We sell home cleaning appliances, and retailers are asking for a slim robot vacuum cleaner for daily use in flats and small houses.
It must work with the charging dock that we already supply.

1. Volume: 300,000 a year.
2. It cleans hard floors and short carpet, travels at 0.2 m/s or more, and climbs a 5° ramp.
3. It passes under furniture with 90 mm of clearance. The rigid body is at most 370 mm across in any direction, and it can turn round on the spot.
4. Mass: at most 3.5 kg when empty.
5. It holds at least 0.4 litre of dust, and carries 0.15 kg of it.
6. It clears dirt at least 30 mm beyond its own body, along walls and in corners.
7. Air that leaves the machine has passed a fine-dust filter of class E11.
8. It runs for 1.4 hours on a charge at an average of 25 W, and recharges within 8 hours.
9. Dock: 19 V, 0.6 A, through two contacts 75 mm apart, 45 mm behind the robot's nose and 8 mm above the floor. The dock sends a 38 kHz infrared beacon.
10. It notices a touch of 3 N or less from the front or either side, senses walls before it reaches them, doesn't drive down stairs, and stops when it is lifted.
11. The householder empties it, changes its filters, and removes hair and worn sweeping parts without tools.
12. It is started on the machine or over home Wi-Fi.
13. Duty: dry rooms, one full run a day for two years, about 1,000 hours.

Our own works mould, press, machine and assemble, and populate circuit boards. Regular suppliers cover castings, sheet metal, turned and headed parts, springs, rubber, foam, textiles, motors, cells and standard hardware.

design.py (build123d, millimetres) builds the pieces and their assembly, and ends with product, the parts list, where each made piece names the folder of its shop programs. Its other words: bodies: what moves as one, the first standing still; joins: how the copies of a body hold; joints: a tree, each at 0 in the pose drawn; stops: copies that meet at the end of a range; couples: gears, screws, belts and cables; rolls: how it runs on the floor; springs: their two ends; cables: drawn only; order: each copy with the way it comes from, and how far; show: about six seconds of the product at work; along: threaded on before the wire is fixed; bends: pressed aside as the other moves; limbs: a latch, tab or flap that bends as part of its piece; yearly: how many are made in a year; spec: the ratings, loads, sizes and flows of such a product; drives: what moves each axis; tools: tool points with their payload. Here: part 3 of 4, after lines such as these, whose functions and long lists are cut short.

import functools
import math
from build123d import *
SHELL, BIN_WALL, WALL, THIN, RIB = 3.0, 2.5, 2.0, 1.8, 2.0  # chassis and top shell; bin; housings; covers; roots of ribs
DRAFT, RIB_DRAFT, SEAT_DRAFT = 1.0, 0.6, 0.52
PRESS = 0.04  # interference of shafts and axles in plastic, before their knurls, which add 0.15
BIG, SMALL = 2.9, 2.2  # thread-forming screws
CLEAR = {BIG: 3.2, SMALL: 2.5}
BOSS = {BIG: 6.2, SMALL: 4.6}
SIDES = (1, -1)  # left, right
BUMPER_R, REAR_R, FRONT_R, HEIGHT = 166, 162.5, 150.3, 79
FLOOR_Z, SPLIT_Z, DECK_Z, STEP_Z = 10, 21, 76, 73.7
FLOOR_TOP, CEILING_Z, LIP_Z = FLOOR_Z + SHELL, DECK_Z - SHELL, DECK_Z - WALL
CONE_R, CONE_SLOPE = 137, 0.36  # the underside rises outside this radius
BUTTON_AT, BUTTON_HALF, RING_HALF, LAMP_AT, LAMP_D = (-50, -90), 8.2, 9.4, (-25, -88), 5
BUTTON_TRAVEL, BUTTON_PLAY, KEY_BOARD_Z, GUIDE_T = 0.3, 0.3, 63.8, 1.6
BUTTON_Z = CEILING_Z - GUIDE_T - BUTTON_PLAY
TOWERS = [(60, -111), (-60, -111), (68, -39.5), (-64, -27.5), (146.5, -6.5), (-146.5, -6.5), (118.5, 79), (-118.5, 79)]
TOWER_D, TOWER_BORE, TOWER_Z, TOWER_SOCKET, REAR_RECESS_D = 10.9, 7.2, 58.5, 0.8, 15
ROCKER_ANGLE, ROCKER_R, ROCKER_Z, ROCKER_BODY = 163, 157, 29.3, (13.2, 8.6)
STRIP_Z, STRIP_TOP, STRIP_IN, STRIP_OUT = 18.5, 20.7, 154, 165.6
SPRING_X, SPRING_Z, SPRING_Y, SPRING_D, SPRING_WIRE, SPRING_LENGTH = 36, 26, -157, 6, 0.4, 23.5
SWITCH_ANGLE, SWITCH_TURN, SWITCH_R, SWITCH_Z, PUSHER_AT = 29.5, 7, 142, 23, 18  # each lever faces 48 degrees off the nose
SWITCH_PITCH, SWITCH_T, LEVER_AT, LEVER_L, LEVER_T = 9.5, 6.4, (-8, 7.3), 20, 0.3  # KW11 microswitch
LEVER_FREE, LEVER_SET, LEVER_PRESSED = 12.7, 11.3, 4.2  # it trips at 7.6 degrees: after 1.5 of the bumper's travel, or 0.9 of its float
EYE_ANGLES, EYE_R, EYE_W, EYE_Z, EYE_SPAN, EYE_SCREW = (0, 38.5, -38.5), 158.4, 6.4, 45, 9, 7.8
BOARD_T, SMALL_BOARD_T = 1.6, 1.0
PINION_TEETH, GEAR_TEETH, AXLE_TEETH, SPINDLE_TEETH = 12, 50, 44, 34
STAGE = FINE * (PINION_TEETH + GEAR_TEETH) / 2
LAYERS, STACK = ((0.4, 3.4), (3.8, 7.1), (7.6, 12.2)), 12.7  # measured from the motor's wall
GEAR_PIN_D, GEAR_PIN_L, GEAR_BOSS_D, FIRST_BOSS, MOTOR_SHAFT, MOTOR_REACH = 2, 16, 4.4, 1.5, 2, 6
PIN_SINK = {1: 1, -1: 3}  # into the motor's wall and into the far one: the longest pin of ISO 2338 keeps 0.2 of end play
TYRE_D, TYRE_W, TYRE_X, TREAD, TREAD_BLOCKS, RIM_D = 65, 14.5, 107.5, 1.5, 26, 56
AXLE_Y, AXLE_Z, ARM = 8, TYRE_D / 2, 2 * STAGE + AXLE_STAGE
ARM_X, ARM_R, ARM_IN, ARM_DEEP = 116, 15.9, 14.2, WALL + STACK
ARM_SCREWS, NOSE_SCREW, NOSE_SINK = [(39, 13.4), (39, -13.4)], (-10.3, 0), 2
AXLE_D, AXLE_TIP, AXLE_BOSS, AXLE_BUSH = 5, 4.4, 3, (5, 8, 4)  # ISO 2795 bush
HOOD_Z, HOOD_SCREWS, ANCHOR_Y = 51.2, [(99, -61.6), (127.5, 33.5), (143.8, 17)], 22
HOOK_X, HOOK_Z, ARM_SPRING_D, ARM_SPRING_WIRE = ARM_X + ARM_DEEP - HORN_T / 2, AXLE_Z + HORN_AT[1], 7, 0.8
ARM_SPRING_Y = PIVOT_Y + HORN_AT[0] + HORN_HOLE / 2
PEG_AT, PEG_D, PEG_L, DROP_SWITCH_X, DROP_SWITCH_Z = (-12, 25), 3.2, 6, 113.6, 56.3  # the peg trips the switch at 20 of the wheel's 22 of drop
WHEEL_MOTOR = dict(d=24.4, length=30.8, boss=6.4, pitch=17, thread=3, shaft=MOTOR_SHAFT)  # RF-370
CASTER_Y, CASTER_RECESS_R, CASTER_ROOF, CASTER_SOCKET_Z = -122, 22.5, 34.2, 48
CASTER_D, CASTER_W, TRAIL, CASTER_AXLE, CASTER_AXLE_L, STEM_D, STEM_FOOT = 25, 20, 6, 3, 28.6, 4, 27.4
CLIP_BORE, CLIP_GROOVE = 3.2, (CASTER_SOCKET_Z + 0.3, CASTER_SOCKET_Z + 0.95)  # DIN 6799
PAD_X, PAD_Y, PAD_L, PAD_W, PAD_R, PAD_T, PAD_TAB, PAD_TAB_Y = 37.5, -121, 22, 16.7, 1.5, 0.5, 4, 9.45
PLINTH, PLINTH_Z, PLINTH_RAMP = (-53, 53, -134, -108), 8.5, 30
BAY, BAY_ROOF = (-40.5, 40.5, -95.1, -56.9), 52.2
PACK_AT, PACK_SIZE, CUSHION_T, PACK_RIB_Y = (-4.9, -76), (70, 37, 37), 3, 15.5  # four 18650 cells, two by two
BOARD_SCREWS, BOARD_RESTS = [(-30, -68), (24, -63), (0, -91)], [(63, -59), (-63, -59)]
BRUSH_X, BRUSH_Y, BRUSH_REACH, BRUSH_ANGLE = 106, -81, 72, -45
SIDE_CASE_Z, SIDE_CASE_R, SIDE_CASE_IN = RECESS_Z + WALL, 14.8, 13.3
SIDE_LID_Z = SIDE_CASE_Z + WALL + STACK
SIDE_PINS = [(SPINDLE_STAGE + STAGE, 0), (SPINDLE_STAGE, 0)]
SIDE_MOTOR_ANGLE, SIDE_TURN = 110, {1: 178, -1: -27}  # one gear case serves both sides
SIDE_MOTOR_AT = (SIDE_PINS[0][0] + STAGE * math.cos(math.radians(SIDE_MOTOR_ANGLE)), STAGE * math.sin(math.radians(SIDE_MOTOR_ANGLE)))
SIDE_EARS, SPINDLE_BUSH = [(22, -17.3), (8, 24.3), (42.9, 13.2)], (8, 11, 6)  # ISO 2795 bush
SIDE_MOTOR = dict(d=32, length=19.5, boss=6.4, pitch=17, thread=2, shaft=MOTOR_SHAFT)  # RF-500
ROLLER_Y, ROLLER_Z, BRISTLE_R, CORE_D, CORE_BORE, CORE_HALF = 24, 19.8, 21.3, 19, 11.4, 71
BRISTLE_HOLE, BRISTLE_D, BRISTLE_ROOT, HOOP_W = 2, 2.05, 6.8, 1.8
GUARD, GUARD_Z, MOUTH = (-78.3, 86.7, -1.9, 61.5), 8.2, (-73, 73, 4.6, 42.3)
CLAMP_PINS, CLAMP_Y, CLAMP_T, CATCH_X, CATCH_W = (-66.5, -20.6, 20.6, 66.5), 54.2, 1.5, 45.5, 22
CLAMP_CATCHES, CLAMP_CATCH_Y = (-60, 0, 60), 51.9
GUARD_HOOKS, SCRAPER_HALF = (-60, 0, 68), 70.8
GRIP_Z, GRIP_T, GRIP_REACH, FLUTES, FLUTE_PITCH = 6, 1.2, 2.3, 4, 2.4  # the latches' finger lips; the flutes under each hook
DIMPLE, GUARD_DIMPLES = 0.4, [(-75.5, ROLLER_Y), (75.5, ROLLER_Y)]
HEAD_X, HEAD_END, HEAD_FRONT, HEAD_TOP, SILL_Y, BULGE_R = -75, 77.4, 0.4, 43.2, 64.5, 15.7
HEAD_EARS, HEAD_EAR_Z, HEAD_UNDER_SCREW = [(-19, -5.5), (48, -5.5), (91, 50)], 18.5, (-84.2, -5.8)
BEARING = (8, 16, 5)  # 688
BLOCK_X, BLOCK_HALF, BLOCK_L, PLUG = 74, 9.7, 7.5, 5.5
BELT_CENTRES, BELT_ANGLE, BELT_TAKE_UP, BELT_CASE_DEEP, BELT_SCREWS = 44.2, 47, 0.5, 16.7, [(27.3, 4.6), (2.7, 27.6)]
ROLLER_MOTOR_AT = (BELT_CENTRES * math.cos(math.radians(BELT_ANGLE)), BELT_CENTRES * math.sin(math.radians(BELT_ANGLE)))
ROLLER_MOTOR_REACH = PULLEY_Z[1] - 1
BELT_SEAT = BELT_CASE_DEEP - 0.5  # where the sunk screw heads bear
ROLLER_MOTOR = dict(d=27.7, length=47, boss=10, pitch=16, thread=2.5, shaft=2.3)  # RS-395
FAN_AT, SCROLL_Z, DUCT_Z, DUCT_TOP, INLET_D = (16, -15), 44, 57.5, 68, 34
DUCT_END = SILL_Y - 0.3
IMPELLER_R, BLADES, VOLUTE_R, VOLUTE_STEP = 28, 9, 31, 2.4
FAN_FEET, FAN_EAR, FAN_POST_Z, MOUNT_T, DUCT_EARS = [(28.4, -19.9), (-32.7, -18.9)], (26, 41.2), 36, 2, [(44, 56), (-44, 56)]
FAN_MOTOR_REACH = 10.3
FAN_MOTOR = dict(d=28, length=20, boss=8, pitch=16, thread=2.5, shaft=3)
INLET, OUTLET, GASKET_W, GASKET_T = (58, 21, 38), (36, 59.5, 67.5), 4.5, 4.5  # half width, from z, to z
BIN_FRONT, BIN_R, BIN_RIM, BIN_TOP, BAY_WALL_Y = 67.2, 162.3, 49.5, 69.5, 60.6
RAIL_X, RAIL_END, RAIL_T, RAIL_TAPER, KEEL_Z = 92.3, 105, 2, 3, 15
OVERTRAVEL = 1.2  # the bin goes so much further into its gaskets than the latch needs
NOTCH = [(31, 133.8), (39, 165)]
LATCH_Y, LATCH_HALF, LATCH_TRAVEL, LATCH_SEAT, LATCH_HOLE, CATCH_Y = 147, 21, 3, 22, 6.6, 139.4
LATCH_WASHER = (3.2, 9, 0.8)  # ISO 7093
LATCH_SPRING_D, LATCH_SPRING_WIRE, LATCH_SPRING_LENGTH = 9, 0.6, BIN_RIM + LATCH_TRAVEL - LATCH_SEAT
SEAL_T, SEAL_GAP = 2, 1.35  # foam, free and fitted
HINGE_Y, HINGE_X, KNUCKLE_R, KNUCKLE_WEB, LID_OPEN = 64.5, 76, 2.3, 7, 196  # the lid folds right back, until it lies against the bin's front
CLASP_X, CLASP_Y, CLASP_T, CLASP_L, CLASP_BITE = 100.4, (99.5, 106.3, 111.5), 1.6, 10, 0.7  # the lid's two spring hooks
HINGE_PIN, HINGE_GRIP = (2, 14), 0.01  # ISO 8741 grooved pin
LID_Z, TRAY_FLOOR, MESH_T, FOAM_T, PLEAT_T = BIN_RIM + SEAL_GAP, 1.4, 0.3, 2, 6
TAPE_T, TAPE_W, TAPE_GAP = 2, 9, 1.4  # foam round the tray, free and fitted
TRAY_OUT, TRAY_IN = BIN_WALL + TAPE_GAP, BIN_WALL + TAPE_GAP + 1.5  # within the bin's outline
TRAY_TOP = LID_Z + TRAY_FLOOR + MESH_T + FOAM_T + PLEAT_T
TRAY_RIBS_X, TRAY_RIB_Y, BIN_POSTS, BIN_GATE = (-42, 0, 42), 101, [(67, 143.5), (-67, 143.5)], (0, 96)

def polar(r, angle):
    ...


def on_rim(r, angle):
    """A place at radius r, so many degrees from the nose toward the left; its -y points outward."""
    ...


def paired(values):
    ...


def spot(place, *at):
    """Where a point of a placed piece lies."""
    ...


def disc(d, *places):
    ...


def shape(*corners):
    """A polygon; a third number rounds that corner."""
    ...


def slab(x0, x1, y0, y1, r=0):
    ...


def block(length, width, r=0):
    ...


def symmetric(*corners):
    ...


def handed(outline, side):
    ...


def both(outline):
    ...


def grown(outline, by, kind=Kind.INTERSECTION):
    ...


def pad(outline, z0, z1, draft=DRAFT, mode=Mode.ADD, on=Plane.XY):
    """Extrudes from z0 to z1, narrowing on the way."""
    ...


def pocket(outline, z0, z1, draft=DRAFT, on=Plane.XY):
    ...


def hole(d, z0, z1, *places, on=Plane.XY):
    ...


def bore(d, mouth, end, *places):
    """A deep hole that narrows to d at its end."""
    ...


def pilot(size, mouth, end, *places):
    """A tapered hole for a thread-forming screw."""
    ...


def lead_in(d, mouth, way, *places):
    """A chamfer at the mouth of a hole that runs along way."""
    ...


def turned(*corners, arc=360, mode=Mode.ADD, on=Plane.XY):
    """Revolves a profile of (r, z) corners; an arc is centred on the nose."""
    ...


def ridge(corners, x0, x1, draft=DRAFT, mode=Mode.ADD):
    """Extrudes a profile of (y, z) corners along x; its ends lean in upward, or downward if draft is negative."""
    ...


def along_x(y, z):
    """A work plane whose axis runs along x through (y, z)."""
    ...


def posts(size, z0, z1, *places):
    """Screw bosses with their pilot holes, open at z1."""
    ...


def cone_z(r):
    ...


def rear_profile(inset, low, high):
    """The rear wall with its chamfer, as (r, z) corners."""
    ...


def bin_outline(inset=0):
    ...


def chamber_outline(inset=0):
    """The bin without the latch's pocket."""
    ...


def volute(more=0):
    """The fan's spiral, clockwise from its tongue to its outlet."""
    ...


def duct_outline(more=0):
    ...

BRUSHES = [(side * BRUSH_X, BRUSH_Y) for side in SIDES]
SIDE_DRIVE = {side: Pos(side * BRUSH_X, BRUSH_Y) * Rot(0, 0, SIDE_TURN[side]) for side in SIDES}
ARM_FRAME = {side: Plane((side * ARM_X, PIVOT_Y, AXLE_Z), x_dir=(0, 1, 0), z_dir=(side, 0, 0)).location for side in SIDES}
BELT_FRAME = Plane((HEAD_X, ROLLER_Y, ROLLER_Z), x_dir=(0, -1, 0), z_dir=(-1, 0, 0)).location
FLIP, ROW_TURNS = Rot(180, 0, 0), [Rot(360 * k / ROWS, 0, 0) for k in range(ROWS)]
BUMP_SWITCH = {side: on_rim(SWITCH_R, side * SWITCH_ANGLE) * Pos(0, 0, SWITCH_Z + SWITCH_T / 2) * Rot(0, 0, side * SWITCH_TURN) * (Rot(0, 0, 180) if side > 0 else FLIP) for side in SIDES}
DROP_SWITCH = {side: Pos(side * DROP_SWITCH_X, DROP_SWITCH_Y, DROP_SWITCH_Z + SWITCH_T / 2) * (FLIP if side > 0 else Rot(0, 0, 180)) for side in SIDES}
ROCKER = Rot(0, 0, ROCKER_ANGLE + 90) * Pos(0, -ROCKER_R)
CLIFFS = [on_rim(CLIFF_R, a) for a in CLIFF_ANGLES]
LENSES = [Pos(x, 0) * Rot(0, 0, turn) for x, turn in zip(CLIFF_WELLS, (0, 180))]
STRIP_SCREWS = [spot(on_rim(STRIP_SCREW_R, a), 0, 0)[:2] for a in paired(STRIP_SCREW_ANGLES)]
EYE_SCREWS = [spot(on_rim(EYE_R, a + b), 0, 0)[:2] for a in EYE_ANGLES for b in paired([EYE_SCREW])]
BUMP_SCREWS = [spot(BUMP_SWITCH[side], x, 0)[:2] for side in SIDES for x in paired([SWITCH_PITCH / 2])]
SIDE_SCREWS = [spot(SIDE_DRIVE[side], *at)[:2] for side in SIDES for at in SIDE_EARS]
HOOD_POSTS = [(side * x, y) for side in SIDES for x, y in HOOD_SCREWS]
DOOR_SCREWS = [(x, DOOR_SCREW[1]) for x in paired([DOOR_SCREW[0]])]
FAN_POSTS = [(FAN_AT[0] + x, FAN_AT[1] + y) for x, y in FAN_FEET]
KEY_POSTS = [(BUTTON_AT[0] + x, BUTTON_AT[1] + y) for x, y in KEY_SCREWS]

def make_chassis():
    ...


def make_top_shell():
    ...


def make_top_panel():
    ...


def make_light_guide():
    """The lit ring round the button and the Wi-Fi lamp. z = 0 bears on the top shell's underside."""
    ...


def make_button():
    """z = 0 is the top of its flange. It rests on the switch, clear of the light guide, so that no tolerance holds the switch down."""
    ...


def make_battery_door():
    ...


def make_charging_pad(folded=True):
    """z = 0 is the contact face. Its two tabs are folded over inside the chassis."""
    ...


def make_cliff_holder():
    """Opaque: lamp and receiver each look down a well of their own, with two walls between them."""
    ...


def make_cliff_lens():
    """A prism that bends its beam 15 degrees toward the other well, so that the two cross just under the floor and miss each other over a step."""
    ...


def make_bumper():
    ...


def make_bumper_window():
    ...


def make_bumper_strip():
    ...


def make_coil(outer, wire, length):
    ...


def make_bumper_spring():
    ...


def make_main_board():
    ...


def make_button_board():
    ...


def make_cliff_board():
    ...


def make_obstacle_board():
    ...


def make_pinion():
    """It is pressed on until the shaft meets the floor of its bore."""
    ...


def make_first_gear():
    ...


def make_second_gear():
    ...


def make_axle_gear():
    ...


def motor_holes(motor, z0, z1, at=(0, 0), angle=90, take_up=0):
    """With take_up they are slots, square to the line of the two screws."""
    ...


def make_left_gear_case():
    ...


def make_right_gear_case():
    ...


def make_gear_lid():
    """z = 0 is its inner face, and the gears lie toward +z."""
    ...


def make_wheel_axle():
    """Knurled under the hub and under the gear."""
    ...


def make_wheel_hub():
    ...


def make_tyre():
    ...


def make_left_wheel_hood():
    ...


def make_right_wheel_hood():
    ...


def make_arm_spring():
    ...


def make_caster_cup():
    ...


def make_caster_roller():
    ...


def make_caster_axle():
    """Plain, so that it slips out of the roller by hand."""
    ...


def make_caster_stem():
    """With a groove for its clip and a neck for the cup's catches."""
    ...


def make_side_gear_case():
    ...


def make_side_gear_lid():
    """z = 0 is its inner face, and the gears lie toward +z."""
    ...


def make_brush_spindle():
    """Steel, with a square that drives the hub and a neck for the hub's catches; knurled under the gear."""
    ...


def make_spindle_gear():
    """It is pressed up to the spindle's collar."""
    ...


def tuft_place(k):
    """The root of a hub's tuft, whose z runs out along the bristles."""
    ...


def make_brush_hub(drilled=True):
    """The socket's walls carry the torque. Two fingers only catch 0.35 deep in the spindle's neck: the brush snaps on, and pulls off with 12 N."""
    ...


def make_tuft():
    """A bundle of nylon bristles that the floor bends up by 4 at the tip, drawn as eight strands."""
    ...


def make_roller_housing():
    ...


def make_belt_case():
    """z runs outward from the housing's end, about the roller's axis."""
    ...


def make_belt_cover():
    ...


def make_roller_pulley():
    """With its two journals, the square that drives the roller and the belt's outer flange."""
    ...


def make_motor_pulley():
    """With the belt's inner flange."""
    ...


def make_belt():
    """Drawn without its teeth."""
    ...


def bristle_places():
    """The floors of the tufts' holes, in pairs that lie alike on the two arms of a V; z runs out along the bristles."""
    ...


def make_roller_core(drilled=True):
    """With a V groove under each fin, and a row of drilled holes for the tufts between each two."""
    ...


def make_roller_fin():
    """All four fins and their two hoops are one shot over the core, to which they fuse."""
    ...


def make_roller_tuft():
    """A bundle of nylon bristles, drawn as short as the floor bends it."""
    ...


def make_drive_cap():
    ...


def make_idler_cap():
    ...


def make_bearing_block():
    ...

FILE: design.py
def make_guard():
    x0, x1, front, rear = GUARD
    lip, top, clamp = MOUTH[3], SPLIT_Z - 0.2, GUARD_Z + CLAMP_T
    pins = [(x, CLAMP_Y) for x in CLAMP_PINS]
    with BuildPart() as p:
        pad(slab(*GUARD, 1.5), FLOOR_Z, GUARD_Z)
        pad(slab(x0 + 0.5, x1 - 0.5, front + 0.2, 3), FLOOR_Z, FLOOR_TOP - 0.2)
        ridge([(lip, FLOOR_Z), (lip + 1.2, 12.9), (50.5, 19, 8), (rear - 1.35, top), (rear - 0.1, FLOOR_Z)], HEAD_X + WALL + 0.3, HEAD_END - 0.3)  # the ramp to the bin
        pocket(slab(*MOUTH, 1), GUARD_Z - 0.5, FLOOR_Z + 0.3, 0)
        ridge([(lip - 1, GUARD_Z - 1), (lip - 1, clamp + 1), (45.3, clamp + 1), (45.4, 12.5), (51.3, 17.4, 6), (rear + 1, top - 1.5), (rear + 1, GUARD_Z - 1)], -71.2, 71.2, DRAFT, Mode.SUBTRACT)
        pad(disc(4.2, *pins), 18.6, clamp)  # the clamp strip bears on these posts, and their tips locate it
        pad(disc(CLEAR[SMALL] - 0.2, *pins), clamp + 1, GUARD_Z + 0.1)
        y, z = CLAMP_CATCH_Y, GUARD_Z - 0.05
        for x in CLAMP_CATCHES:  # three catches hold the strip, 0.4 deep; 4 N on its tip frees each
            ridge([(y - 1.4, 18.2), (y, 18.2), (y - 0.1, z), (y + 0.5, z), (y + 0.5, z - 0.3), (y - 0.5, z - 1.55), (y - 1.2, z - 1.55)], x - 3, x + 3, -DRAFT)
        for x in paired([CATCH_X]):  # two latches, hanging from the ramp; 8 N on its tip frees each
            lip_corners = [(rear - 1.4, GRIP_Z), (rear + GRIP_REACH - 0.5, GRIP_Z), (rear + GRIP_REACH, GRIP_Z + GRIP_T), (rear - 0.4, GRIP_Z + GRIP_T)]
            ridge([(rear - 2.45, top - 0.8), (rear - 1.5, FLOOR_TOP), *lip_corners, (rear - 0.3, FLOOR_TOP + 0.1), (rear + 0.9, FLOOR_TOP + 0.1),
                   (rear + 0.88, FLOOR_TOP + 0.6), (rear - 0.85, FLOOR_TOP + 3.2), (rear - 1.1, top - 1.4), (rear - 1.4, top - 0.8)], x - CATCH_W / 2, x + CATCH_W / 2, -DRAFT)
        for x in GUARD_HOOKS:  # hooks over the chassis's floor; they bear on its edge, which keeps the latches 0.5 deep
            ridge([(front + 0.1, FLOOR_Z), (front - 0.21, FLOOR_TOP + 0.1), (front - 2.6, FLOOR_TOP + 0.1), (front - 2.5, FLOOR_TOP + 1.4), (0.3, FLOOR_TOP + 1.4), (0.5, FLOOR_Z)], x - 5, x + 5)
            with Locations((x, front + 2.4)), GridLocations(FLUTE_PITCH, 0, FLUTES, 1):
                pocket(block(0.9, 3.4), GUARD_Z, GUARD_Z + DIMPLE, 10)
        pocket(disc(4, *GUARD_DIMPLES), GUARD_Z, GUARD_Z + DIMPLE, 30)
        stop = BLOCK_X + BLOCK_L + 0.3
        pad(slab(stop, stop + 1.6, ROLLER_Y - 6, ROLLER_Y + 6), FLOOR_Z, FLOOR_Z + 7)  # keeps the bearing block in
    return p.part


def scraper_section():
    """Its lip trails on the floor."""
    clamp = GUARD_Z + CLAMP_T
    return [(43.1, 0), (43.9, 0), (43.5, clamp), (47.3, clamp), (47.3, clamp + 2.2), (45.8, clamp + 2.2), (45.8, clamp + 1), (42.5, clamp + 1)]


def make_scraper():
    with BuildPart() as p:
        pad(shape(*scraper_section()), -SCRAPER_HALF, SCRAPER_HALF, 0, on=Plane.YZ)
    return p.part


def make_clamp_strip():
    rear = GUARD[3]
    with BuildPart() as p:
        pad(slab(-SCRAPER_HALF, SCRAPER_HALF, 43.7, rear, 0.8), GUARD_Z + CLAMP_T, GUARD_Z)
        pocket(both(slab(CATCH_X - CATCH_W / 2 - 1.5, CATCH_X + CATCH_W / 2 + 1.5, rear - 4, rear + 1)), GUARD_Z, GUARD_Z + CLAMP_T, 0)
        hole(CLEAR[SMALL], GUARD_Z, GUARD_Z + CLAMP_T, *[(x, CLAMP_Y) for x in CLAMP_PINS])
        for x in CLAMP_CATCHES:
            pocket(slab(x - 3.4, x + 3.4, CLAMP_CATCH_Y - 2, CLAMP_CATCH_Y + 0.1), GUARD_Z, GUARD_Z + CLAMP_T, 0)
    return p.part


# ================================================================ fan and air path
def make_scroll():
    """About the fan's axis."""
    with BuildPart() as p:
        pad(volute(THIN), DUCT_Z, SCROLL_Z, RIB_DRAFT)
        pad(disc(BOSS[BIG] + 0.6, *FAN_FEET), DUCT_Z, FAN_POST_Z + MOUNT_T, RIB_DRAFT)
        pad(disc(BOSS[BIG] + 0.2, FAN_EAR), DUCT_Z, SCROLL_Z + 2, RIB_DRAFT)
        pocket(volute(), DUCT_Z, SCROLL_Z + WALL, RIB_DRAFT)
        bore(CLEAR[BIG] - 0.1, DUCT_Z, FAN_POST_Z + MOUNT_T, *FAN_FEET)
        pilot(BIG, DUCT_Z, SCROLL_Z + 2, FAN_EAR)
        motor_holes(FAN_MOTOR, SCROLL_Z, SCROLL_Z + WALL, angle=0)
    return p.part


def make_impeller():
    """Backward-curved blades, turning clockwise; z = 0 is the motor's face."""
    z, top = WALL + 0.8, DUCT_Z - SCROLL_Z - 0.7
    with BuildSketch() as blade:
        with BuildLine():
            front, back = ([polar(r, a + math.degrees(way / r)) for r, a in ((14, 0), (21, 24), (IMPELLER_R - 0.3, 42))] for way in (-0.85, 0.85))
            ThreePointArc(*front)
            ThreePointArc(*back)
            Line(front[0], back[0])
            Line(front[2], back[2])
        make_face()
    with BuildPart() as p:
        turned((0, z + 2), (10.8, z + 2), (12, z), (IMPELLER_R, z), (IMPELLER_R - 0.05, z + 1.4), (12.8, z + 1.4), (11.4, z + 3.4), (3.6, z + 3.4), (3.2, FAN_MOTOR_REACH + 1.2), (0, FAN_MOTOR_REACH + 1.2))
        with PolarLocations(0, BLADES):
            pad(blade.sketch, z + 1, top)
        hole(FAN_MOTOR["shaft"] - PRESS, z, FAN_MOTOR_REACH)  # the shaft meets its floor
        lead_in(FAN_MOTOR["shaft"] - 0.1, z + 2, 1)
    return p.part


def make_duct():
    """The scroll's lid, with the channel that comes from the bin."""
    floor, flange = DUCT_Z + THIN, slab(-OUTLET[0] - 5, OUTLET[0] + 5, DUCT_END - THIN, DUCT_END)
    screws = [*FAN_POSTS, (FAN_AT[0] + FAN_EAR[0], FAN_AT[1] + FAN_EAR[1]), *DUCT_EARS]
    ahead = slab(-100, 100, -100, DUCT_END)
    with BuildPart() as p:
        pad((Pos(*FAN_AT) * volute(THIN) + duct_outline(THIN + 0.4) + disc(7, *screws) + slab(-44, 44, 52.5, DUCT_END)) & ahead, DUCT_Z, floor, 0)
        pad(duct_outline(THIN) & slab(-100, 100, -100, DUCT_END - 1), floor, DUCT_TOP, RIB_DRAFT)
        pad(flange, floor, DUCT_TOP, RIB_DRAFT)
        pad(flange, DUCT_Z, OUTLET[1] - GASKET_W, RIB_DRAFT)
        pocket(duct_outline(), DUCT_TOP, floor, RIB_DRAFT)
        hole(INLET_D, DUCT_Z, floor, FAN_AT)
        hole(CLEAR[BIG], DUCT_Z, floor, *screws)
    return p.part


def make_duct_cover():
    top = DUCT_TOP + THIN
    with BuildPart() as p:
        pad((duct_outline(THIN) + slab(-OUTLET[0] - 5, OUTLET[0] + 5, DUCT_END - THIN, DUCT_END)) & slab(-100, 100, -100, DUCT_END), DUCT_TOP, top, 0)
        pad(slab(-OUTLET[0] - 5, OUTLET[0] + 5, DUCT_END - THIN, DUCT_END), top, OUTLET[2] + GASKET_W)
        pad(duct_outline(-0.25) & slab(-100, 100, -100, DUCT_END - 5), DUCT_TOP, DUCT_TOP - 0.6, 0)  # locates it for ultrasonic welding; the energy director is left off
    return p.part


def gasket(half, z0, z1):
    """Soft open-cell polyether foam, 4 kPa at a quarter's squeeze: the two push the bin back with 9 N."""
    with BuildPart() as p:
        pad(block(2 * (half + GASKET_W), z1 - z0 + 2 * GASKET_W, 2) - block(2 * half, z1 - z0, 1), 0, GASKET_T, 0)
    return p.part


def make_inlet_gasket():
    return gasket(*INLET)


def make_outlet_gasket():
    return gasket(*OUTLET)


# ================================================================ dust bin
def rail_grooves():
    """The rooms that the chassis's rails slide in; their mouths flare toward the front."""
    x, low, top = RAIL_X - 0.3, KEEL_Z - 0.4, SPLIT_Z
    stations = [(BIN_FRONT - 2, x - 1.6, low - 2, top + 4.5), (BIN_FRONT + 5, x - 0.4, low - 0.35, top + 0.35), (RAIL_END + OVERTRAVEL, x, low, top - 0.02)]
    with BuildPart() as p:
        for side in SIDES:
            loft([Plane.XZ.offset(-y).location * handed(slab(x0, 104, z0, z1), side) for y, x0, z0, z1 in stations], ruled=True)
    return p.part


def port(half, z0, z1):
    """An opening in the bin's front."""
    with BuildPart() as p:
        pad(slab(1 - half, half - 1, z0, z1, 1.5), 2 - BIN_FRONT, -BIN_FRONT - 3.5, on=Plane.XZ)
    return p.part


def bin_inlet():
    return port(INLET[0], INLET[1] + 1, INLET[2])


def bin_outlet():
    return port(OUTLET[0], OUTLET[1] + 0.5, OUTLET[2] - 0.6)


def knuckles(x0, x1, way):
    """Hinge knuckles, tied to the front wall below (way -1) or above (way 1) the rim."""
    for side in SIDES:
        a, b = sorted((side * x0, side * x1))
        turned((0, a), (KNUCKLE_R, a), (KNUCKLE_R, b), (0, b), on=along_x(HINGE_Y, BIN_RIM))
        near = BIN_RIM + (SEAL_GAP if way > 0 else 0)
        heel = [(HINGE_Y + KNUCKLE_R + 0.05, BIN_RIM), (HINGE_Y + KNUCKLE_R + 0.1, near)] if way > 0 else []
        pad(shape((HINGE_Y, BIN_RIM), *heel, (BIN_FRONT + 1, near), (BIN_FRONT + 1, BIN_RIM + way * KNUCKLE_WEB), (HINGE_Y, BIN_RIM + way * (KNUCKLE_R - 0.2))), a, b, 0, on=Plane.YZ)


def make_bin():
    def form(inset, mode, outline):
        with BuildPart() as tub:
            pad(outline, BIN_RIM, FLOOR_Z + inset, RIB_DRAFT)
            turned((0, 4), (CONE_R - (FLOOR_Z + inset - 4) / CONE_SLOPE, 4), (170, cone_z(170) + inset), (170, HEIGHT), (0, HEIGHT), mode=Mode.INTERSECT)
            if inset:  # the wall steps in along the rails
                pocket(both(slab(RAIL_X - 1 - BIN_WALL, 120, 50, RAIL_END + OVERTRAVEL + BIN_WALL + 0.3)), FLOOR_Z, SPLIT_Z + BIN_WALL + 1, RIB_DRAFT)
                pocket(disc(6.4, *BIN_POSTS), FLOOR_Z, BIN_RIM + 1, RIB_DRAFT)
                pocket(both(slab(LATCH_HALF + 0.1, LATCH_HALF + 2.1, NOTCH[0][1] - 0.5, 170)), FLOOR_Z, BIN_RIM + 1, RIB_DRAFT)
                pocket(disc(LATCH_WASHER[1] + 4.6, (0, LATCH_Y)), FLOOR_Z, LATCH_SEAT)
                with Locations((0, LATCH_Y)), PolarLocations(LATCH_WASHER[1] / 2 + 2.7, 4):  # ribs round the spring's seat
                    pocket(block(3.4, 1.2), FLOOR_Z, LATCH_SEAT - 1, RIB_DRAFT)
        add(tub.part, mode=mode)

    with BuildPart() as p:
        form(0, Mode.ADD, bin_outline())
        form(BIN_WALL, Mode.SUBTRACT, chamber_outline(BIN_WALL) + (symmetric(*NOTCH) & bin_outline(BIN_WALL)))
        add(rail_grooves(), mode=Mode.SUBTRACT)
        pocket(disc(3.4, *BIN_POSTS), BIN_RIM, 22, RIB_DRAFT)
        pocket(disc(LATCH_WASHER[1] + 1.2, (0, LATCH_Y)), FLOOR_Z, LATCH_SEAT - WALL)
        hole(LATCH_HOLE, FLOOR_Z, LATCH_SEAT, (0, LATCH_Y))
        add(bin_inlet(), mode=Mode.SUBTRACT)
        pocket(disc(6.5, BIN_GATE) - disc(4.5, BIN_GATE), FLOOR_Z, FLOOR_Z + DIMPLE, 10)  # the ring round the sprue's mark
        knuckles(HINGE_X, HINGE_X + 8, -1)
        with BuildPart():  # ribs with a ramp at each end, for the lid's hooks
            x, z = CLASP_X + 0.1, LID_Z - CLASP_L
            with Locations(Rot(0, 0, -90)):
                ridge([(x - 1.5, BIN_RIM), (x - 0.5, BIN_RIM), (x + CLASP_BITE + 0.06, BIN_RIM - 2.5), (x + CLASP_BITE, z + 0.62), (x - 1.5, z - 1.27)], 0.2 - CLASP_Y[2], 3.2 - CLASP_Y[2], -DRAFT)
            mirror(about=Plane.YZ)
        hole(HINGE_PIN[0] - HINGE_GRIP, -100, 100, on=along_x(HINGE_Y, BIN_RIM))
    return p.part


def make_bin_lid():
    def form(inset, mode):
        with BuildPart() as cup:
            pad(chamber_outline(inset), LID_Z, BIN_TOP - inset, RIB_DRAFT)
            turned((0, 0), *rear_profile(inset - 0.1, 0, HEIGHT), (0, HEIGHT), mode=Mode.INTERSECT)
        add(cup.part, mode=mode)

    with BuildPart() as p:
        form(0, Mode.ADD)
        form(BIN_WALL, Mode.SUBTRACT)
        for x, end in ((15, 126), (48, 140), (78, 128)):  # ribs that keep the filters down
            pad(both(slab(x - 0.7, x + 0.7, BIN_FRONT + 14, end)), BIN_TOP - 1, TRAY_TOP, RIB_DRAFT)
        add(bin_outlet(), mode=Mode.SUBTRACT)
        with BuildPart():  # two spring hooks hold it shut on its seal; it lifts with 8 N at the rear edge
            (front, rear, toe), foot = CLASP_Y, LID_Z - CLASP_L
            pad(slab(CLASP_X - 2, CLASP_X + CLASP_T + 0.8, front - 0.8, rear), LID_Z, LID_Z + BIN_WALL)
            ridge([(front, LID_Z), (rear, LID_Z), (rear + 0.2, foot), (toe, foot), (toe - 0.05, foot - 2.5), (front + 0.2, foot - 2.5)], CLASP_X, CLASP_X + CLASP_T, -RIB_DRAFT)
            mirror(about=Plane.YZ)
        knuckles(HINGE_X - 6.3, HINGE_X - 0.3, 1)
        hole(HINGE_PIN[0] + 0.2, -100, 100, on=along_x(HINGE_Y, BIN_RIM))
    return p.part


def make_filter_frame():
    """A ribbed tray for the three filters, with two tabs to pull it out of the lid by."""
    with BuildPart() as p:
        pad(chamber_outline(TRAY_OUT), LID_Z, TRAY_TOP, RIB_DRAFT)
        pocket(chamber_outline(TRAY_IN), TRAY_TOP, LID_Z + TRAY_FLOOR, RIB_DRAFT)
        with BuildSketch() as windows:
            add(chamber_outline(9))
            with Locations(*[(x, 0) for x in TRAY_RIBS_X]):
                Rectangle(5, 400, mode=Mode.SUBTRACT)
            with Locations((0, TRAY_RIB_Y)):
                Rectangle(400, 5, mode=Mode.SUBTRACT)
        pocket(windows.sketch, LID_Z, LID_Z + TRAY_FLOOR, 0)
        pad(both(Pos(TRAY_RIBS_X[2], TRAY_RIB_Y) * block(1.4, 16)), LID_Z, LID_Z - 8)
    return p.part


def make_frame_seal():
    """Foam tape round the tray: it seals the tray in the lid, and holds it there with 14 N.."""
    with BuildPart() as p:
        pad(chamber_outline(TRAY_OUT - TAPE_T), LID_Z, LID_Z + TAPE_W, RIB_DRAFT)
        pocket(chamber_outline(TRAY_OUT), LID_Z, LID_Z + TAPE_W, RIB_DRAFT)
    return p.part


def filter_sheet(thickness, play):
    with BuildPart() as p:
        pad(chamber_outline(TRAY_IN + play), 0, thickness, 0)
    return p.part


def make_mesh():
    return filter_sheet(MESH_T, 0.2)


def make_foam_filter():
    """Cut oversize, so that no air passes round it."""
    return filter_sheet(FOAM_T, -0.3)


def make_fine_filter():
    """Pleats in a felt-edged card frame that fills the tray."""
    with BuildPart() as p:
        pad(chamber_outline(TRAY_IN), PLEAT_T, 0, RIB_DRAFT)
        with BuildPart(mode=Mode.SUBTRACT):
            with Locations(*[(0, BIN_FRONT + 10 + 5 * k) for k in range(16)]):
                pad(shape((-2.2, PLEAT_T), (0, 1), (2.2, PLEAT_T)), -110, 110, 0, on=Plane.YZ)
            pad(chamber_outline(TRAY_IN + 2), 0, PLEAT_T, 0, Mode.INTERSECT)
    return p.part


def make_lid_seal():
    """Of the gaskets' soft foam, as are the tray's tape and the foam filter."""
    with BuildPart() as p:
        pad(chamber_outline(0.1) - chamber_outline(3.3), 0, SEAL_T, 0)
    return p.part


def make_bin_latch():
    """Drawn as the gaskets load it: the tongue bears on the top shell's rib and the skirt on the bin's wall, with its play behind it."""
    under = BIN_RIM + LATCH_TRAVEL
    top, skirt = under + WALL, slab(-LATCH_HALF, LATCH_HALF, NOTCH[0][1] + 0.04, 170) & disc(2 * (BIN_R - BIN_WALL) - 1)
    with BuildPart() as p:
        pad((grown(symmetric(*NOTCH), -0.5) & disc(2 * BIN_R - 0.6)) + skirt, under, top)
        pad(skirt, under, under - 16, RIB_DRAFT)
        pocket(grown(skirt, -1.5), under - 16, under, RIB_DRAFT)
        posts(BIG, under, LATCH_SEAT - WALL, (0, LATCH_Y))
        # the tongue, whose 30 degree ramps ride under the top shell's rib and which catches 1.8 deep, and ribs for the finger
        ridge([(CATCH_Y - 5, top - 1), (CATCH_Y + 0.2, top - 1), (CATCH_Y, BIN_TOP + 2.3), (CATCH_Y - 0.6, BIN_TOP + 2.3), (CATCH_Y - 4.8, BIN_TOP - 0.1)], -12, 12)
        pocket(both(slab(0.8, 10.1, CATCH_Y - 6, CATCH_Y - 2.6)), CEILING_Z, top, RIB_DRAFT)
        for y in (151, 154, 157):
            pad(slab(-14, 14, y - 0.7, y + 0.7), top, top + 0.7)
        bore(3, top, LATCH_SEAT + 13, (0, LATCH_Y))
    return p.part


def make_latch_spring():
    return make_coil(LATCH_SPRING_D, LATCH_SPRING_WIRE, LATCH_SPRING_LENGTH)


def make_battery_cushion():
    with BuildPart() as p:
        pad(block(56, 16, 2), 0, CUSHION_T, 0)
    return p.part


# ================================================================ bought parts
@functools.cache
def make_screw(d, length):
    """A pan head with a cross recess; z = 0 bears on the work."""
    r, head, high = d / 2, d * 0.96, d * 0.82
    with BuildPart() as p:
        turned((0, -length), (0.3 * d, -length), (r, 0.3 * d - length), (r, 0), (head, 0), (head, 0.7 * high), (0.7 * head, high), (0, high))
        pocket(block(1.05 * d, 0.22 * d) + block(0.22 * d, 1.05 * d), high, 0.35 * high, 0)
    return p.part


def make_ring(bore, outer, length):
    with BuildPart() as p:
        pad(disc(outer) - disc(bore), 0, length, 0)
    return p.part


def make_dowel(d, length):
    with BuildPart() as p:
        pad(disc(d), 0, length, 0)
        chamfer(p.edges().filter_by(GeomType.CIRCLE), d / 10)
    return p.part


def make_clip():
    with BuildPart() as p:
        pad(disc(7) - disc(CLIP_BORE) - shape((0.8, 1.3), (4, 2.2), (4, -2.2), (0.8, -1.3)), 0, 0.6, 0)
    return p.part


def make_motor(d, length, boss, pitch, thread, shaft, encoder=False):
    """The can, with its tapped holes on x and its terminals; z = 0 is its face."""
    with BuildPart() as p:
        turned((0, -length), (d / 2, -length, 0.6), (d / 2, 0, 1), (boss / 2, 0), (boss / 2, 1.7), (0, 1.7))
        pad(disc(boss), -length, -length - 1.5, 0)
        with Locations(*[(0, y) for y in paired([d / 2 - 3])]):
            pad(block(2, 0.5), -length, -length - 2.5, 0)
        if encoder:
            pad(disc(d - 0.4), -length - 2, -length - 3, 0)
            pad(slab(-5, 5, 7.5, 11), -length - 3, -length - 7, 0)
        hole(shaft + 0.1, -length - 4, 2)
        hole(thread, -4, 0, *[(x, 0) for x in paired([pitch / 2])])
    return p.part


def make_rotor(motor, reach, encoder=False):
    with BuildPart() as p:
        pad(disc(motor["shaft"]), -motor["length"] - (6 if encoder else 1), reach, 0)
        if encoder:
            pad(disc(13), -motor["length"] - 3.8, -motor["length"] - 6, 0)
    return p.part


def make_microswitch():
    with BuildPart() as p:
        pad(slab(-10, 10, -2.9, LEVER_AT[1], 0.5), -SWITCH_T / 2, SWITCH_T / 2, 0)
        with Locations((-8, 0), (0, 0), (8, 0)):
            pad(slab(-0.3, 0.3, -6.4, -2), -1.4, 1.4, 0)
        pad(slab(-3.5, -1.5, LEVER_AT[1] - 1, LEVER_AT[1] + 0.4), -1.4, 1.4, 0)
        hole(CLEAR[SMALL], -SWITCH_T, SWITCH_T, *[(x, 0) for x in paired([SWITCH_PITCH / 2])])
    return p.part


def make_switch_lever():
    with BuildPart() as p:
        pad(slab(0, LEVER_L, 0, LEVER_T), -2, 2, 0)
    return p.part


def make_rocker():
    """KCD11; its panel face is y = 0, with clips behind the panel."""
    width, high = ROCKER_BODY
    with BuildPart() as p:
        pad(symmetric((width / 2, 0), (width / 2, THIN), (width / 2 + 0.8, THIN), (width / 2, 6), (width / 2, 10)), -high / 2, high / 2, 0)
        pad(block(15, 10.5, 0.6), 0, 1.5, 0, on=Plane.XZ)
        pad(shape((-5, -1), (-5, -4.4), (0, -2.8), (5, -2.2), (5, -1)), -3.2, 3.2, 0)
        pad(both(slab(2.2, 2.8, 9, 14.5)), -1.8, 1.8, 0)
    return p.part


def make_tact_switch():
    with BuildPart() as p:
        pad(block(6, 6, 0.3), 0, 3.5, 0)
        hole(3.6, 2, 3.5)
    return p.part


def make_tact_plunger():
    with BuildPart() as p:
        pad(disc(3.5), 2 + BUTTON_TRAVEL, 5, 0)
    return p.part


def make_battery():
    length, width, high = PACK_SIZE
    with BuildPart() as p:
        pad(slab(-width / 2, width / 2, 0, high, 9.2), -length / 2, length / 2, 0, on=Plane.YZ)
    return p.part


# ================================================================ assembly
def meshing(angle, count, other, way):
    """The angle at which a gear of other teeth, lying toward way, meshes with one at angle."""
    return way + 180 + 180 / other + (way - angle) * count / other


def train(angle, count, toward, motor_way):
    """Angles of second gear, first gear and pinion, from that of the last wheel."""
    second = meshing(angle, count, PINION_TEETH, toward)
    first = meshing(second, GEAR_TEETH, PINION_TEETH, toward)
    return second, first, meshing(first, GEAR_TEETH, PINION_TEETH, motor_way)


def wheel_gear(side, x, angle=0):
    return ARM_FRAME[side] * Pos(x, 0, WALL) * Rot(0, 0, angle)


def side_gear(side, at, angle=0):
    return SIDE_DRIVE[side] * Pos(*at, SIDE_LID_Z) * Rot(0, 0, angle) * FLIP


def motor_screws(place, motor):
    return [place * Pos(x, 0, WALL) for x in paired([motor["pitch"] / 2])]


def down(z, places):
    return [Pos(*at, z) for at in places]


def up(z, places):
    return [Pos(*at, z) * FLIP for at in places]


HUB_ANGLE = {1: BRUSH_ANGLE, -1: 180 - BRUSH_ANGLE}
HUBS = [Pos(side * BRUSH_X, BRUSH_Y) * Rot(0, 0, HUB_ANGLE[side]) for side in SIDES]
WHEEL_TRAIN = train(0, AXLE_TEETH, 180, 180)
SIDE_TRAIN = {side: train(HUB_ANGLE[side] - SIDE_TURN[side], SPINDLE_TEETH, 0, SIDE_MOTOR_ANGLE) for side in SIDES}
GEAR_PLACES = [[wheel_gear(side, x, WHEEL_TRAIN[k]) for side in SIDES] + [side_gear(side, at, SIDE_TRAIN[side][k]) for side in SIDES]
               for k, (x, at) in enumerate(zip((2 * STAGE, STAGE, 0), (*SIDE_PINS[::-1], SIDE_MOTOR_AT)))]  # second gears, first gears, pinions
WHEEL_MOTORS = [ARM_FRAME[side] * Rot(0, 0, 90) for side in SIDES]
SIDE_MOTORS = [side_gear(side, SIDE_MOTOR_AT, SIDE_MOTOR_ANGLE - 90) * Pos(0, 0, -WALL) for side in SIDES]
ROLLER_MOTOR_PLACE = BELT_FRAME * Pos(*ROLLER_MOTOR_AT) * Rot(0, 0, BELT_ANGLE + 90)
FAN_MOTOR_PLACE = Pos(*FAN_AT, SCROLL_Z)
WHEELS = [ARM_FRAME[side] * Pos(ARM, 0, TYRE_X - ARM_X) for side in SIDES]
ROLLER = Pos(0, ROLLER_Y, ROLLER_Z)
CORE = ROLLER * ROW_TURNS[1]
BRISTLES = [CORE * place for place in bristle_places()]
BEARINGS = [BELT_FRAME * Pos(0, 0, -1), BELT_FRAME * Pos(0, 0, BELT_CASE_DEEP + WALL - 1 - BEARING[2]), along_x(ROLLER_Y, ROLLER_Z).offset(BLOCK_X).location]
CASTER_AXIS = along_x(CASTER_Y + TRAIL, CASTER_D / 2).location
ANCHORS = [(side * HOOK_X, ANCHOR_Y) for side in SIDES]
REARWARD = Rot(-90, 0, 0)
KEY_SWITCH = Pos(*BUTTON_AT, KEY_BOARD_Z + BOARD_T)
FILTER_Z = LID_Z + TRAY_FLOOR

# screws by size, then by what they hold
SCREWS = {
    "Screw 2.2x6.5": {
        "arm lids": [ARM_FRAME[side] * Pos(*at) for side in SIDES for at in [(*NOSE_SCREW, ARM_DEEP - 0.4), *[(*a, ARM_DEEP + WALL) for a in ARM_SCREWS]]],
        "anchors": down(HOOK_Z + 1.7, ANCHORS),
        "head": down(HEAD_EAR_Z + WALL, HEAD_EARS),
        "head, below": up(FLOOR_TOP, [HEAD_UNDER_SCREW]),
        "main board": down(TOWER_Z + BOARD_T, BOARD_SCREWS),
        "button board": up(KEY_BOARD_Z, KEY_POSTS),
        "obstacle boards": up(EYE_Z, EYE_SCREWS),
        "strip": up(STRIP_Z + 0.8, STRIP_SCREWS),
        "door": up(FLOOR_TOP + 0.2, DOOR_SCREWS)},
    "Screw 2.2x13": {
        "bumper switches": down(SWITCH_Z + SWITCH_T, BUMP_SCREWS),
        "drop switches": down(DROP_SWITCH_Z + SWITCH_T, [spot(DROP_SWITCH[side], x, 0)[:2] for side in SIDES for x in paired([SWITCH_PITCH / 2])])},
    "Screw 2.2x16": {"side drives": down(SIDE_LID_Z + WALL, SIDE_SCREWS)},
    "Screw 2.9x9.5": {
        "case": up(TOWER_Z - TOWER_SOCKET - WALL, TOWERS),
        "hoods": down(AXLE_Z + WALL, HOOD_POSTS),
        "scroll": down(DUCT_Z + THIN, [(FAN_AT[0] + FAN_EAR[0], FAN_AT[1] + FAN_EAR[1])]),
        "duct": down(DUCT_Z + THIN, DUCT_EARS),
        "latch": up(LATCH_SEAT - WALL - LATCH_WASHER[2], [(0, LATCH_Y)])},
    "Screw 2.9x22": {"belt case": [BELT_FRAME * Pos(*at, BELT_SEAT) for at in BELT_SCREWS]},
    "Screw 2.9x32": {"fan": down(DUCT_Z + THIN, FAN_POSTS)},
    "Screw M2x4": {"side motors": [s for place in SIDE_MOTORS for s in motor_screws(place, SIDE_MOTOR)]},
    "Screw M2.5x5": {"roller motor": motor_screws(ROLLER_MOTOR_PLACE, ROLLER_MOTOR), "fan motor": motor_screws(FAN_MOTOR_PLACE, FAN_MOTOR)},
    "Screw M3x5": {"wheel motors": [s for place in WHEEL_MOTORS for s in motor_screws(place, WHEEL_MOTOR)]},
}


def screw_copies(name):
    size = name.split()[1]
    return copies(make_screw(*map(float, size.lstrip("M").split("x"))), [place for places in SCREWS[name].values() for place in places])


def copies(piece, places):
    return [place * piece for place in places]


if __name__ == "__main__":
    arms, drives = list(ARM_FRAME.values()), list(SIDE_DRIVE.values())
    switches = [*BUMP_SWITCH.values(), *DROP_SWITCH.values()]
    pin_ends = 2 * [-PIN_SINK[1]] + 2 * [STACK + PIN_SINK[-1] - GEAR_PIN_L]  # each stands on the floor of its hole in the case
    gear_pins = [place[k] * Pos(0, 0, z) for k, z in enumerate(pin_ends) for place in GEAR_PLACES[1::-1]]
    assembly = Compound(children=[
        Pos() * make_chassis(),  # Chassis-1
        Pos() * make_top_shell(),  # Top shell-1
        Pos(0, 0, DECK_Z) * make_top_panel(),  # Top panel-1
        Pos(*BUTTON_AT, CEILING_Z) * make_light_guide(),  # Light guide-1
        Pos(*BUTTON_AT, BUTTON_Z) * make_button(),  # Button-1
        Pos(*BUTTON_AT, KEY_BOARD_Z) * make_button_board(),  # Button board-1
        KEY_SWITCH * make_tact_switch(),  # Button switch-1
        KEY_SWITCH * make_tact_plunger(),  # Button switch plunger-1
        Pos(0, 0, TOWER_Z) * make_main_board(),  # Main board-1
        ROCKER * Pos(0, 0, ROCKER_Z) * make_rocker(),  # Main switch-1
        Pos(*PACK_AT, FLOOR_TOP) * make_battery(),  # Battery-1
        Pos(*PACK_AT, BAY_ROOF - CUSHION_T) * make_battery_cushion(),  # Battery cushion-1
        Pos() * make_battery_door(),  # Battery door-1
        *copies(make_charging_pad(), [Pos(x, PAD_Y, PLINTH_Z - PAD_T) for x in paired([PAD_X])]),  # Charging pad
        *copies(make_cliff_holder(), CLIFFS),  # Cliff holder
        *copies(make_cliff_lens(), [place * lens for place in CLIFFS for lens in LENSES]),  # Cliff lens
        *copies(make_cliff_board(), [place * Pos(0, 0, SPLIT_Z) * FLIP for place in CLIFFS]),  # Cliff board
        Pos() * make_bumper(),  # Bumper-1
        Pos() * make_bumper_window(),  # Bumper window-1
        Pos() * make_bumper_strip(),  # Bumper strip-1
        *copies(make_bumper_spring(), [Pos(x, SPRING_Y, SPRING_Z) * REARWARD for x in paired([SPRING_X])]),  # Bumper spring
        *copies(make_obstacle_board(), [on_rim(EYE_R, a) * Pos(0, 0, EYE_Z) for a in EYE_ANGLES]),  # Obstacle board
        *copies(make_microswitch(), switches),  # Microswitch
        *copies(make_switch_lever(), [place * Pos(*LEVER_AT) * Rot(0, 0, a) for place, a in zip(switches, 2 * [LEVER_SET] + 2 * [LEVER_FREE])]),  # Microswitch lever
        Pos() * make_left_wheel_hood(),  # Left wheel hood-1
        Pos() * make_right_wheel_hood(),  # Right wheel hood-1
        ARM_FRAME[1] * make_left_gear_case(),  # Left gear case-1
        ARM_FRAME[-1] * make_right_gear_case(),  # Right gear case-1
        *copies(make_gear_lid(), [arm * Pos(0, 0, ARM_DEEP) * FLIP for arm in arms]),  # Gear lid
        *copies(make_motor(**WHEEL_MOTOR, encoder=True), WHEEL_MOTORS),  # Wheel motor
        *copies(make_rotor(WHEEL_MOTOR, MOTOR_REACH, True), WHEEL_MOTORS),  # Wheel motor rotor
        *copies(make_pinion(), GEAR_PLACES[2]),  # Pinion
        *copies(make_first_gear(), GEAR_PLACES[1]),  # First gear
        *copies(make_second_gear(), GEAR_PLACES[0]),  # Second gear
        *copies(make_dowel(GEAR_PIN_D, GEAR_PIN_L), gear_pins),  # Gear pin
        *copies(make_axle_gear(), [wheel_gear(side, ARM) for side in SIDES]),  # Axle gear
        *copies(make_wheel_axle(), [arm * Pos(ARM, 0) for arm in arms]),  # Wheel axle
        *copies(make_ring(AXLE_BUSH[0] + 0.05, *AXLE_BUSH[1:]), [arm * Pos(ARM, 0, z) for arm in arms for z in (0, ARM_DEEP)]),  # Axle bush
        *copies(make_wheel_hub(), WHEELS),  # Wheel hub
        *copies(make_tyre(), WHEELS),  # Tyre
        *copies(make_arm_spring(), [Pos(x, ARM_SPRING_Y, HOOK_Z) * REARWARD for x in paired([HOOK_X])]),  # Arm spring
        *copies(make_ring(2.7, 6, 0.5), down(HOOK_Z + 1.2, ANCHORS)),  # Anchor washer
        Pos(0, CASTER_Y) * make_caster_cup(),  # Caster cup-1
        Pos(0, CASTER_Y) * make_caster_stem(),  # Caster stem-1
        Pos(0, CASTER_Y, CASTER_SOCKET_Z + 0.32) * make_clip(),  # Caster clip-1
        CASTER_AXIS * make_caster_roller(),  # Caster roller-1
        CASTER_AXIS * make_caster_axle(),  # Caster axle-1
        *copies(make_side_gear_case(), drives),  # Side gear case
        *copies(make_side_gear_lid(), [side_gear(side, (0, 0)) for side in SIDES]),  # Side gear lid
        *copies(make_motor(**SIDE_MOTOR), SIDE_MOTORS),  # Side motor
        *copies(make_rotor(SIDE_MOTOR, MOTOR_REACH), SIDE_MOTORS),  # Side motor rotor
        *copies(make_ring(*SPINDLE_BUSH), down(SIDE_CASE_Z + WALL - SPINDLE_BUSH[2], BRUSHES)),  # Spindle bush
        *copies(make_brush_spindle(), HUBS),  # Brush spindle
        *copies(make_spindle_gear(), HUBS),  # Spindle gear
        *copies(make_brush_hub(), HUBS),  # Brush hub
        *copies(make_tuft(), [hub * tuft_place(k) for hub in HUBS for k in range(3)]),  # Tuft
        Pos() * make_roller_housing(),  # Roller housing-1
        BELT_FRAME * make_belt_case(),  # Belt case-1
        BELT_FRAME * make_belt_cover(),  # Belt cover-1
        ROLLER_MOTOR_PLACE * make_motor(**ROLLER_MOTOR),  # Roller motor-1
        ROLLER_MOTOR_PLACE * make_rotor(ROLLER_MOTOR, ROLLER_MOTOR_REACH),  # Roller motor rotor-1
        ROLLER_MOTOR_PLACE * make_motor_pulley(),  # Motor pulley-1
        BELT_FRAME * make_roller_pulley(),  # Roller pulley-1
        BELT_FRAME * make_belt(),  # Belt-1
        *copies(make_ring(BEARING[0], 10.6, BEARING[2]), BEARINGS),  # Bearing inner ring
        *copies(make_ring(10.7, *BEARING[1:]), BEARINGS),  # Bearing outer ring
        BEARINGS[2] * make_bearing_block(),  # Bearing block-1
        CORE * make_roller_core(),  # Roller core-1
        CORE * make_roller_fin(),  # Roller fin-1
        *copies(make_roller_tuft(), BRISTLES),  # Roller tuft
        ROLLER * Pos(-CORE_HALF, 0) * Rot(0, -90, 0) * make_drive_cap(),  # Drive cap-1
        ROLLER * Pos(CORE_HALF, 0) * Rot(0, 90, 0) * make_idler_cap(),  # Idler cap-1
        Pos() * make_guard(),  # Guard-1
        Pos() * make_scraper(),  # Scraper-1
        Pos() * make_clamp_strip(),  # Clamp strip-1
        Pos(*FAN_AT) * make_scroll(),  # Scroll-1
        FAN_MOTOR_PLACE * make_motor(**FAN_MOTOR),  # Fan motor-1
        FAN_MOTOR_PLACE * make_rotor(FAN_MOTOR, FAN_MOTOR_REACH),  # Fan motor rotor-1
        FAN_MOTOR_PLACE * make_impeller(),  # Impeller-1
        *copies(make_ring(3.2, 8, MOUNT_T + 0.5), down(FAN_POST_Z, FAN_POSTS)),  # Fan mount
        Pos() * make_duct(),  # Duct-1
        Pos() * make_duct_cover(),  # Duct cover-1
        Pos(0, SILL_Y - 0.3, sum(INLET[1:]) / 2) * REARWARD * make_inlet_gasket(),  # Inlet gasket-1
        Pos(0, DUCT_END, sum(OUTLET[1:]) / 2) * REARWARD * make_outlet_gasket(),  # Outlet gasket-1
        Pos() * make_bin(),  # Bin-1
        Pos() * make_bin_lid(),  # Bin lid-1
        *copies(make_dowel(*HINGE_PIN), [along_x(HINGE_Y, BIN_RIM).offset(x - HINGE_PIN[1] / 2).location for x in paired([HINGE_X + 1])]),  # Hinge pin
        Pos() * make_filter_frame(),  # Filter frame-1
        Pos() * make_frame_seal(),  # Frame seal-1
        Pos(0, 0, FILTER_Z) * make_mesh(),  # Mesh-1
        Pos(0, 0, FILTER_Z + MESH_T) * make_foam_filter(),  # Foam filter-1
        Pos(0, 0, FILTER_Z + MESH_T + FOAM_T) * make_fine_filter(),  # Fine filter-1
        Pos(0, 0, LID_Z - SEAL_T) * make_lid_seal(),  # Lid seal-1
        Pos() * make_bin_latch(),  # Bin latch-1
        Pos(0, LATCH_Y, LATCH_SEAT) * make_latch_spring(),  # Latch spring-1
        Pos(0, LATCH_Y, LATCH_SEAT - WALL - LATCH_WASHER[2]) * make_ring(*LATCH_WASHER),  # Latch washer-1
        *screw_copies("Screw 2.2x6.5"),  # Screw 2.2x6.5
        *screw_copies("Screw 2.2x13"),  # Screw 2.2x13
        *screw_copies("Screw 2.2x16"),  # Screw 2.2x16
        *screw_copies("Screw 2.9x9.5"),  # Screw 2.9x9.5
        *screw_copies("Screw 2.9x22"),  # Screw 2.9x22
        *screw_copies("Screw 2.9x32"),  # Screw 2.9x32
        *screw_copies("Screw M2x4"),  # Screw M2x4
        *screw_copies("Screw M2.5x5"),  # Screw M2.5x5
        *screw_copies("Screw M3x5"),  # Screw M3x5
    ])


# ================================================================ product
UP, DOWN, FRONT, REAR, LEFT, RIGHT = [0, 0, 1], [0, 0, -1], [0, -1, 0], [0, 1, 0], [1, 0, 0], [-1, 0, 0]
GREY, BLACK, WHITE = "#34343a plastic", "#1a1a1c plastic", "#eeeeea plastic"
WHEEL_RATIO, SIDE_RATIO = ((GEAR_TEETH / PINION_TEETH) ** 2 * z / PINION_TEETH for z in (AXLE_TEETH, SPINDLE_TEETH))


def screws(group, part=0, parts=1):
    """The copies of one group of screws, or one part of them."""
    for name, groups in SCREWS.items():
        if group in groups:
            first = sum(len(groups[g]) for g in list(groups)[:list(groups).index(group)])
            each = len(groups[group]) // parts
            return [f"{name}-{first + part * each + k + 1}" for k in range(each)]


def some(name, *numbers):
    return [f"{name}-{n}" for n in numbers]


def one(*names):
    return [f"{name}-1" for name in names]


def put(names, way=None, travel=20, **more):
    return {"put": [names] if isinstance(names, str) else names, **({"from": way, "travel": travel} if way else {}), **more}


def group(name, *steps):
    return {"group": name, "steps": list(steps)}


def hinge(name, on, at, axis, **more):
    return {"name": name, "type": "hinge", "on": on, "moves": name, "at": list(at), "axis": axis, **more}


def slide(name, on, at, axis, travel, **more):
    return {"name": name, "type": "slide", "on": on, "moves": name, "at": list(at), "axis": axis, "range": [0, travel], **more}


def motor(name, bought, grams, sizes):
    holes = [{"male": False, "d": sizes["thread"], "pitch": {2: 0.4, 2.5: 0.45, 3: 0.5}[sizes["thread"]], "from": [x, 0, 0], "to": [x, 0, -4]} for x in paired([sizes["pitch"] / 2])]
    return {name: {"bought": bought, "finish": "zinc steel", "grams": grams, "threads": holes}, f"{name} rotor": {"bought": bought, "material": "steel C45", "finish": "steel"}}


MADE = {
    ("PC-ABS", GREY): ["Chassis", "Top shell", "Bumper", "Bumper strip", "Battery door"],
    ("PC-ABS", BLACK): ["Button", "Left wheel hood", "Right wheel hood", "Left gear case", "Right gear case", "Gear lid", "Wheel hub", "Side gear case", "Side gear lid",
                     "Roller housing", "Belt case", "Belt cover", "Bearing block", "Scroll", "Duct", "Duct cover", "Cliff holder"],
    ("ABS", "#8d9296 plastic"): ["Roller core", "Drive cap", "Idler cap"],
    ("ABS", WHITE): ["Impeller"],
    ("PC", BLACK): ["Top panel"],
    ("PC", "#08080a plastic"): ["Bumper window", "Cliff lens"],
    ("PC", WHITE): ["Light guide"],
    ("PC", "#4c4f54 plastic"): ["Guard", "Clamp strip"],
    ("PC", "clear"): ["Bin", "Bin lid"],
    ("ABS", "#5fb0e0 plastic"): ["Filter frame"],
    ("PP", "#55565a plastic"): ["Brush hub"],
    ("acetal (POM)", WHITE): ["First gear", "Axle gear", "Spindle gear", "Roller pulley", "Motor pulley"],
    ("acetal (POM)", BLACK): ["Caster cup"],
    ("acetal (POM)", "#55565a plastic"): ["Bin latch"],
    ("PA6", WHITE): ["Pinion", "Second gear"],
    ("PA6", BLACK): ["Caster roller"],
    ("TPE", "#6e6e70 rubber"): ["Tyre"],
    ("TPE", "#2a2a2c rubber"): ["Scraper", "Roller fin"],
    ("foam", "#8fb8d4 foam"): ["Lid seal"],
    ("foam", "black foam"): ["Inlet gasket", "Outlet gasket", "Foam filter", "Battery cushion"],
    ("brass C260", "nickel"): ["Charging pad"],
    ("cold-heading steel C10C", "zinc steel"): ["Wheel axle", "Brush spindle", "Caster stem", "Caster axle"],
    ("spring steel", "steel"): ["Arm spring", "Bumper spring", "Latch spring"],
    ("FR4", "green"): ["Main board", "Button board", "Cliff board", "Obstacle board"],
}
pieces = {name: {"folder": name.lower().replace(" ", "_"), "material": material, "finish": finish} for (material, finish), names in MADE.items() for name in names}
pieces["Charging pad"]["set"] = True
pieces |= {
    **{name: {"bought": ("ISO7045 " if "M" in name else "TAPPING ") + name.split()[1]} for name in SCREWS},  # the motors' screws have a locking patch
    **motor("Wheel motor", "DC motor RF-370, 12 V, 5100 rpm, 0.4 A, with knurled shaft and Hall encoder", 54, WHEEL_MOTOR),
    **motor("Side motor", "DC motor RF-500, 12 V, 7400 rpm, 0.15 A, with knurled shaft", 45, SIDE_MOTOR),
    **motor("Roller motor", "DC motor RS-395, 14.4 V, 4400 rpm, 0.6 A, with knurled shaft", 96, ROLLER_MOTOR),
    **motor("Fan motor", "brushless motor 2820 with driver, ball bearings and knurled shaft, 14.4 V, 15000 rpm, 12 W", 60, FAN_MOTOR),
    "Battery": {"bought": "lithium-ion battery pack 14.4 V 3500 mAh, four 18650 cells with protection board and thermistor", "finish": "#1f6fd0 plastic", "grams": 210},
    "Main switch": {"bought": "rocker switch KCD11, 6 A", "finish": "red plastic", "grams": 2},
    "Microswitch": {"bought": "lever microswitch KW11, 1 A", "finish": "black plastic", "grams": 2},
    "Microswitch lever": {"bought": "lever microswitch KW11, 1 A", "material": "stainless spring steel 301", "finish": "steel", "flexible": True},  # hinged and sprung in its switch
    "Button switch": {"bought": "tactile switch 6 x 6 x 5, 1.6 N", "finish": "black plastic", "grams": 0.2},
    "Button switch plunger": {"bought": "tactile switch 6 x 6 x 5, 1.6 N", "finish": "black plastic", "grams": 0.05},
    "Bearing inner ring": {"bought": "BEARING 688"},
    "Bearing outer ring": {"bought": "BEARING 688"},
    "Axle bush": {"bought": "sintered bronze bush ISO 2795 5x8x4", "material": "sintered bronze", "finish": "bronze"},
    "Spindle bush": {"bought": "sintered bronze bush ISO 2795 8x11x6", "material": "sintered bronze", "finish": "bronze"},
    "Belt": {"bought": "toothed belt 1.5GT, 141 x 6", "material": "rubber CR", "finish": "black rubber"},
    "Gear pin": {"bought": f"ISO2338 {GEAR_PIN_D}x{GEAR_PIN_L}"},
    "Hinge pin": {"bought": "grooved pin ISO 8741 2x14", "material": "steel C45", "finish": "steel"},
    "Caster clip": {"bought": "DIN6799 3.2"},
    "Anchor washer": {"bought": "ISO7089 M2.5"},
    "Latch washer": {"bought": "large washer ISO 7093, 3.2 x 9 x 0.8", "material": "steel C45", "finish": "zinc steel"},
    "Fan mount": {"bought": "rubber washer 3.2 x 8 x 2.5", "material": "rubber NR", "finish": "black rubber"},
    "Tuft": {"bought": "tuft of nylon bristles, 0.2 x 61", "material": "PA6", "finish": "#262628 plastic", "grams": 0.4, "flexible": True},
    "Roller tuft": {"bought": f"tuft of nylon bristles, 0.15 x {BRISTLE_R - BRISTLE_ROOT:.1f}", "material": "PA6", "finish": "#262628 plastic", "grams": 0.04, "flexible": True},
    "Frame seal": {"bought": f"self-adhesive foam tape {TAPE_T} x {TAPE_W}", "material": "foam", "finish": "#8fb8d4 foam"},
    "Mesh": {"bought": "nylon filter mesh, 150 micron", "material": "fabric", "finish": "#b4b8b8 fabric", "grams": 1.5},
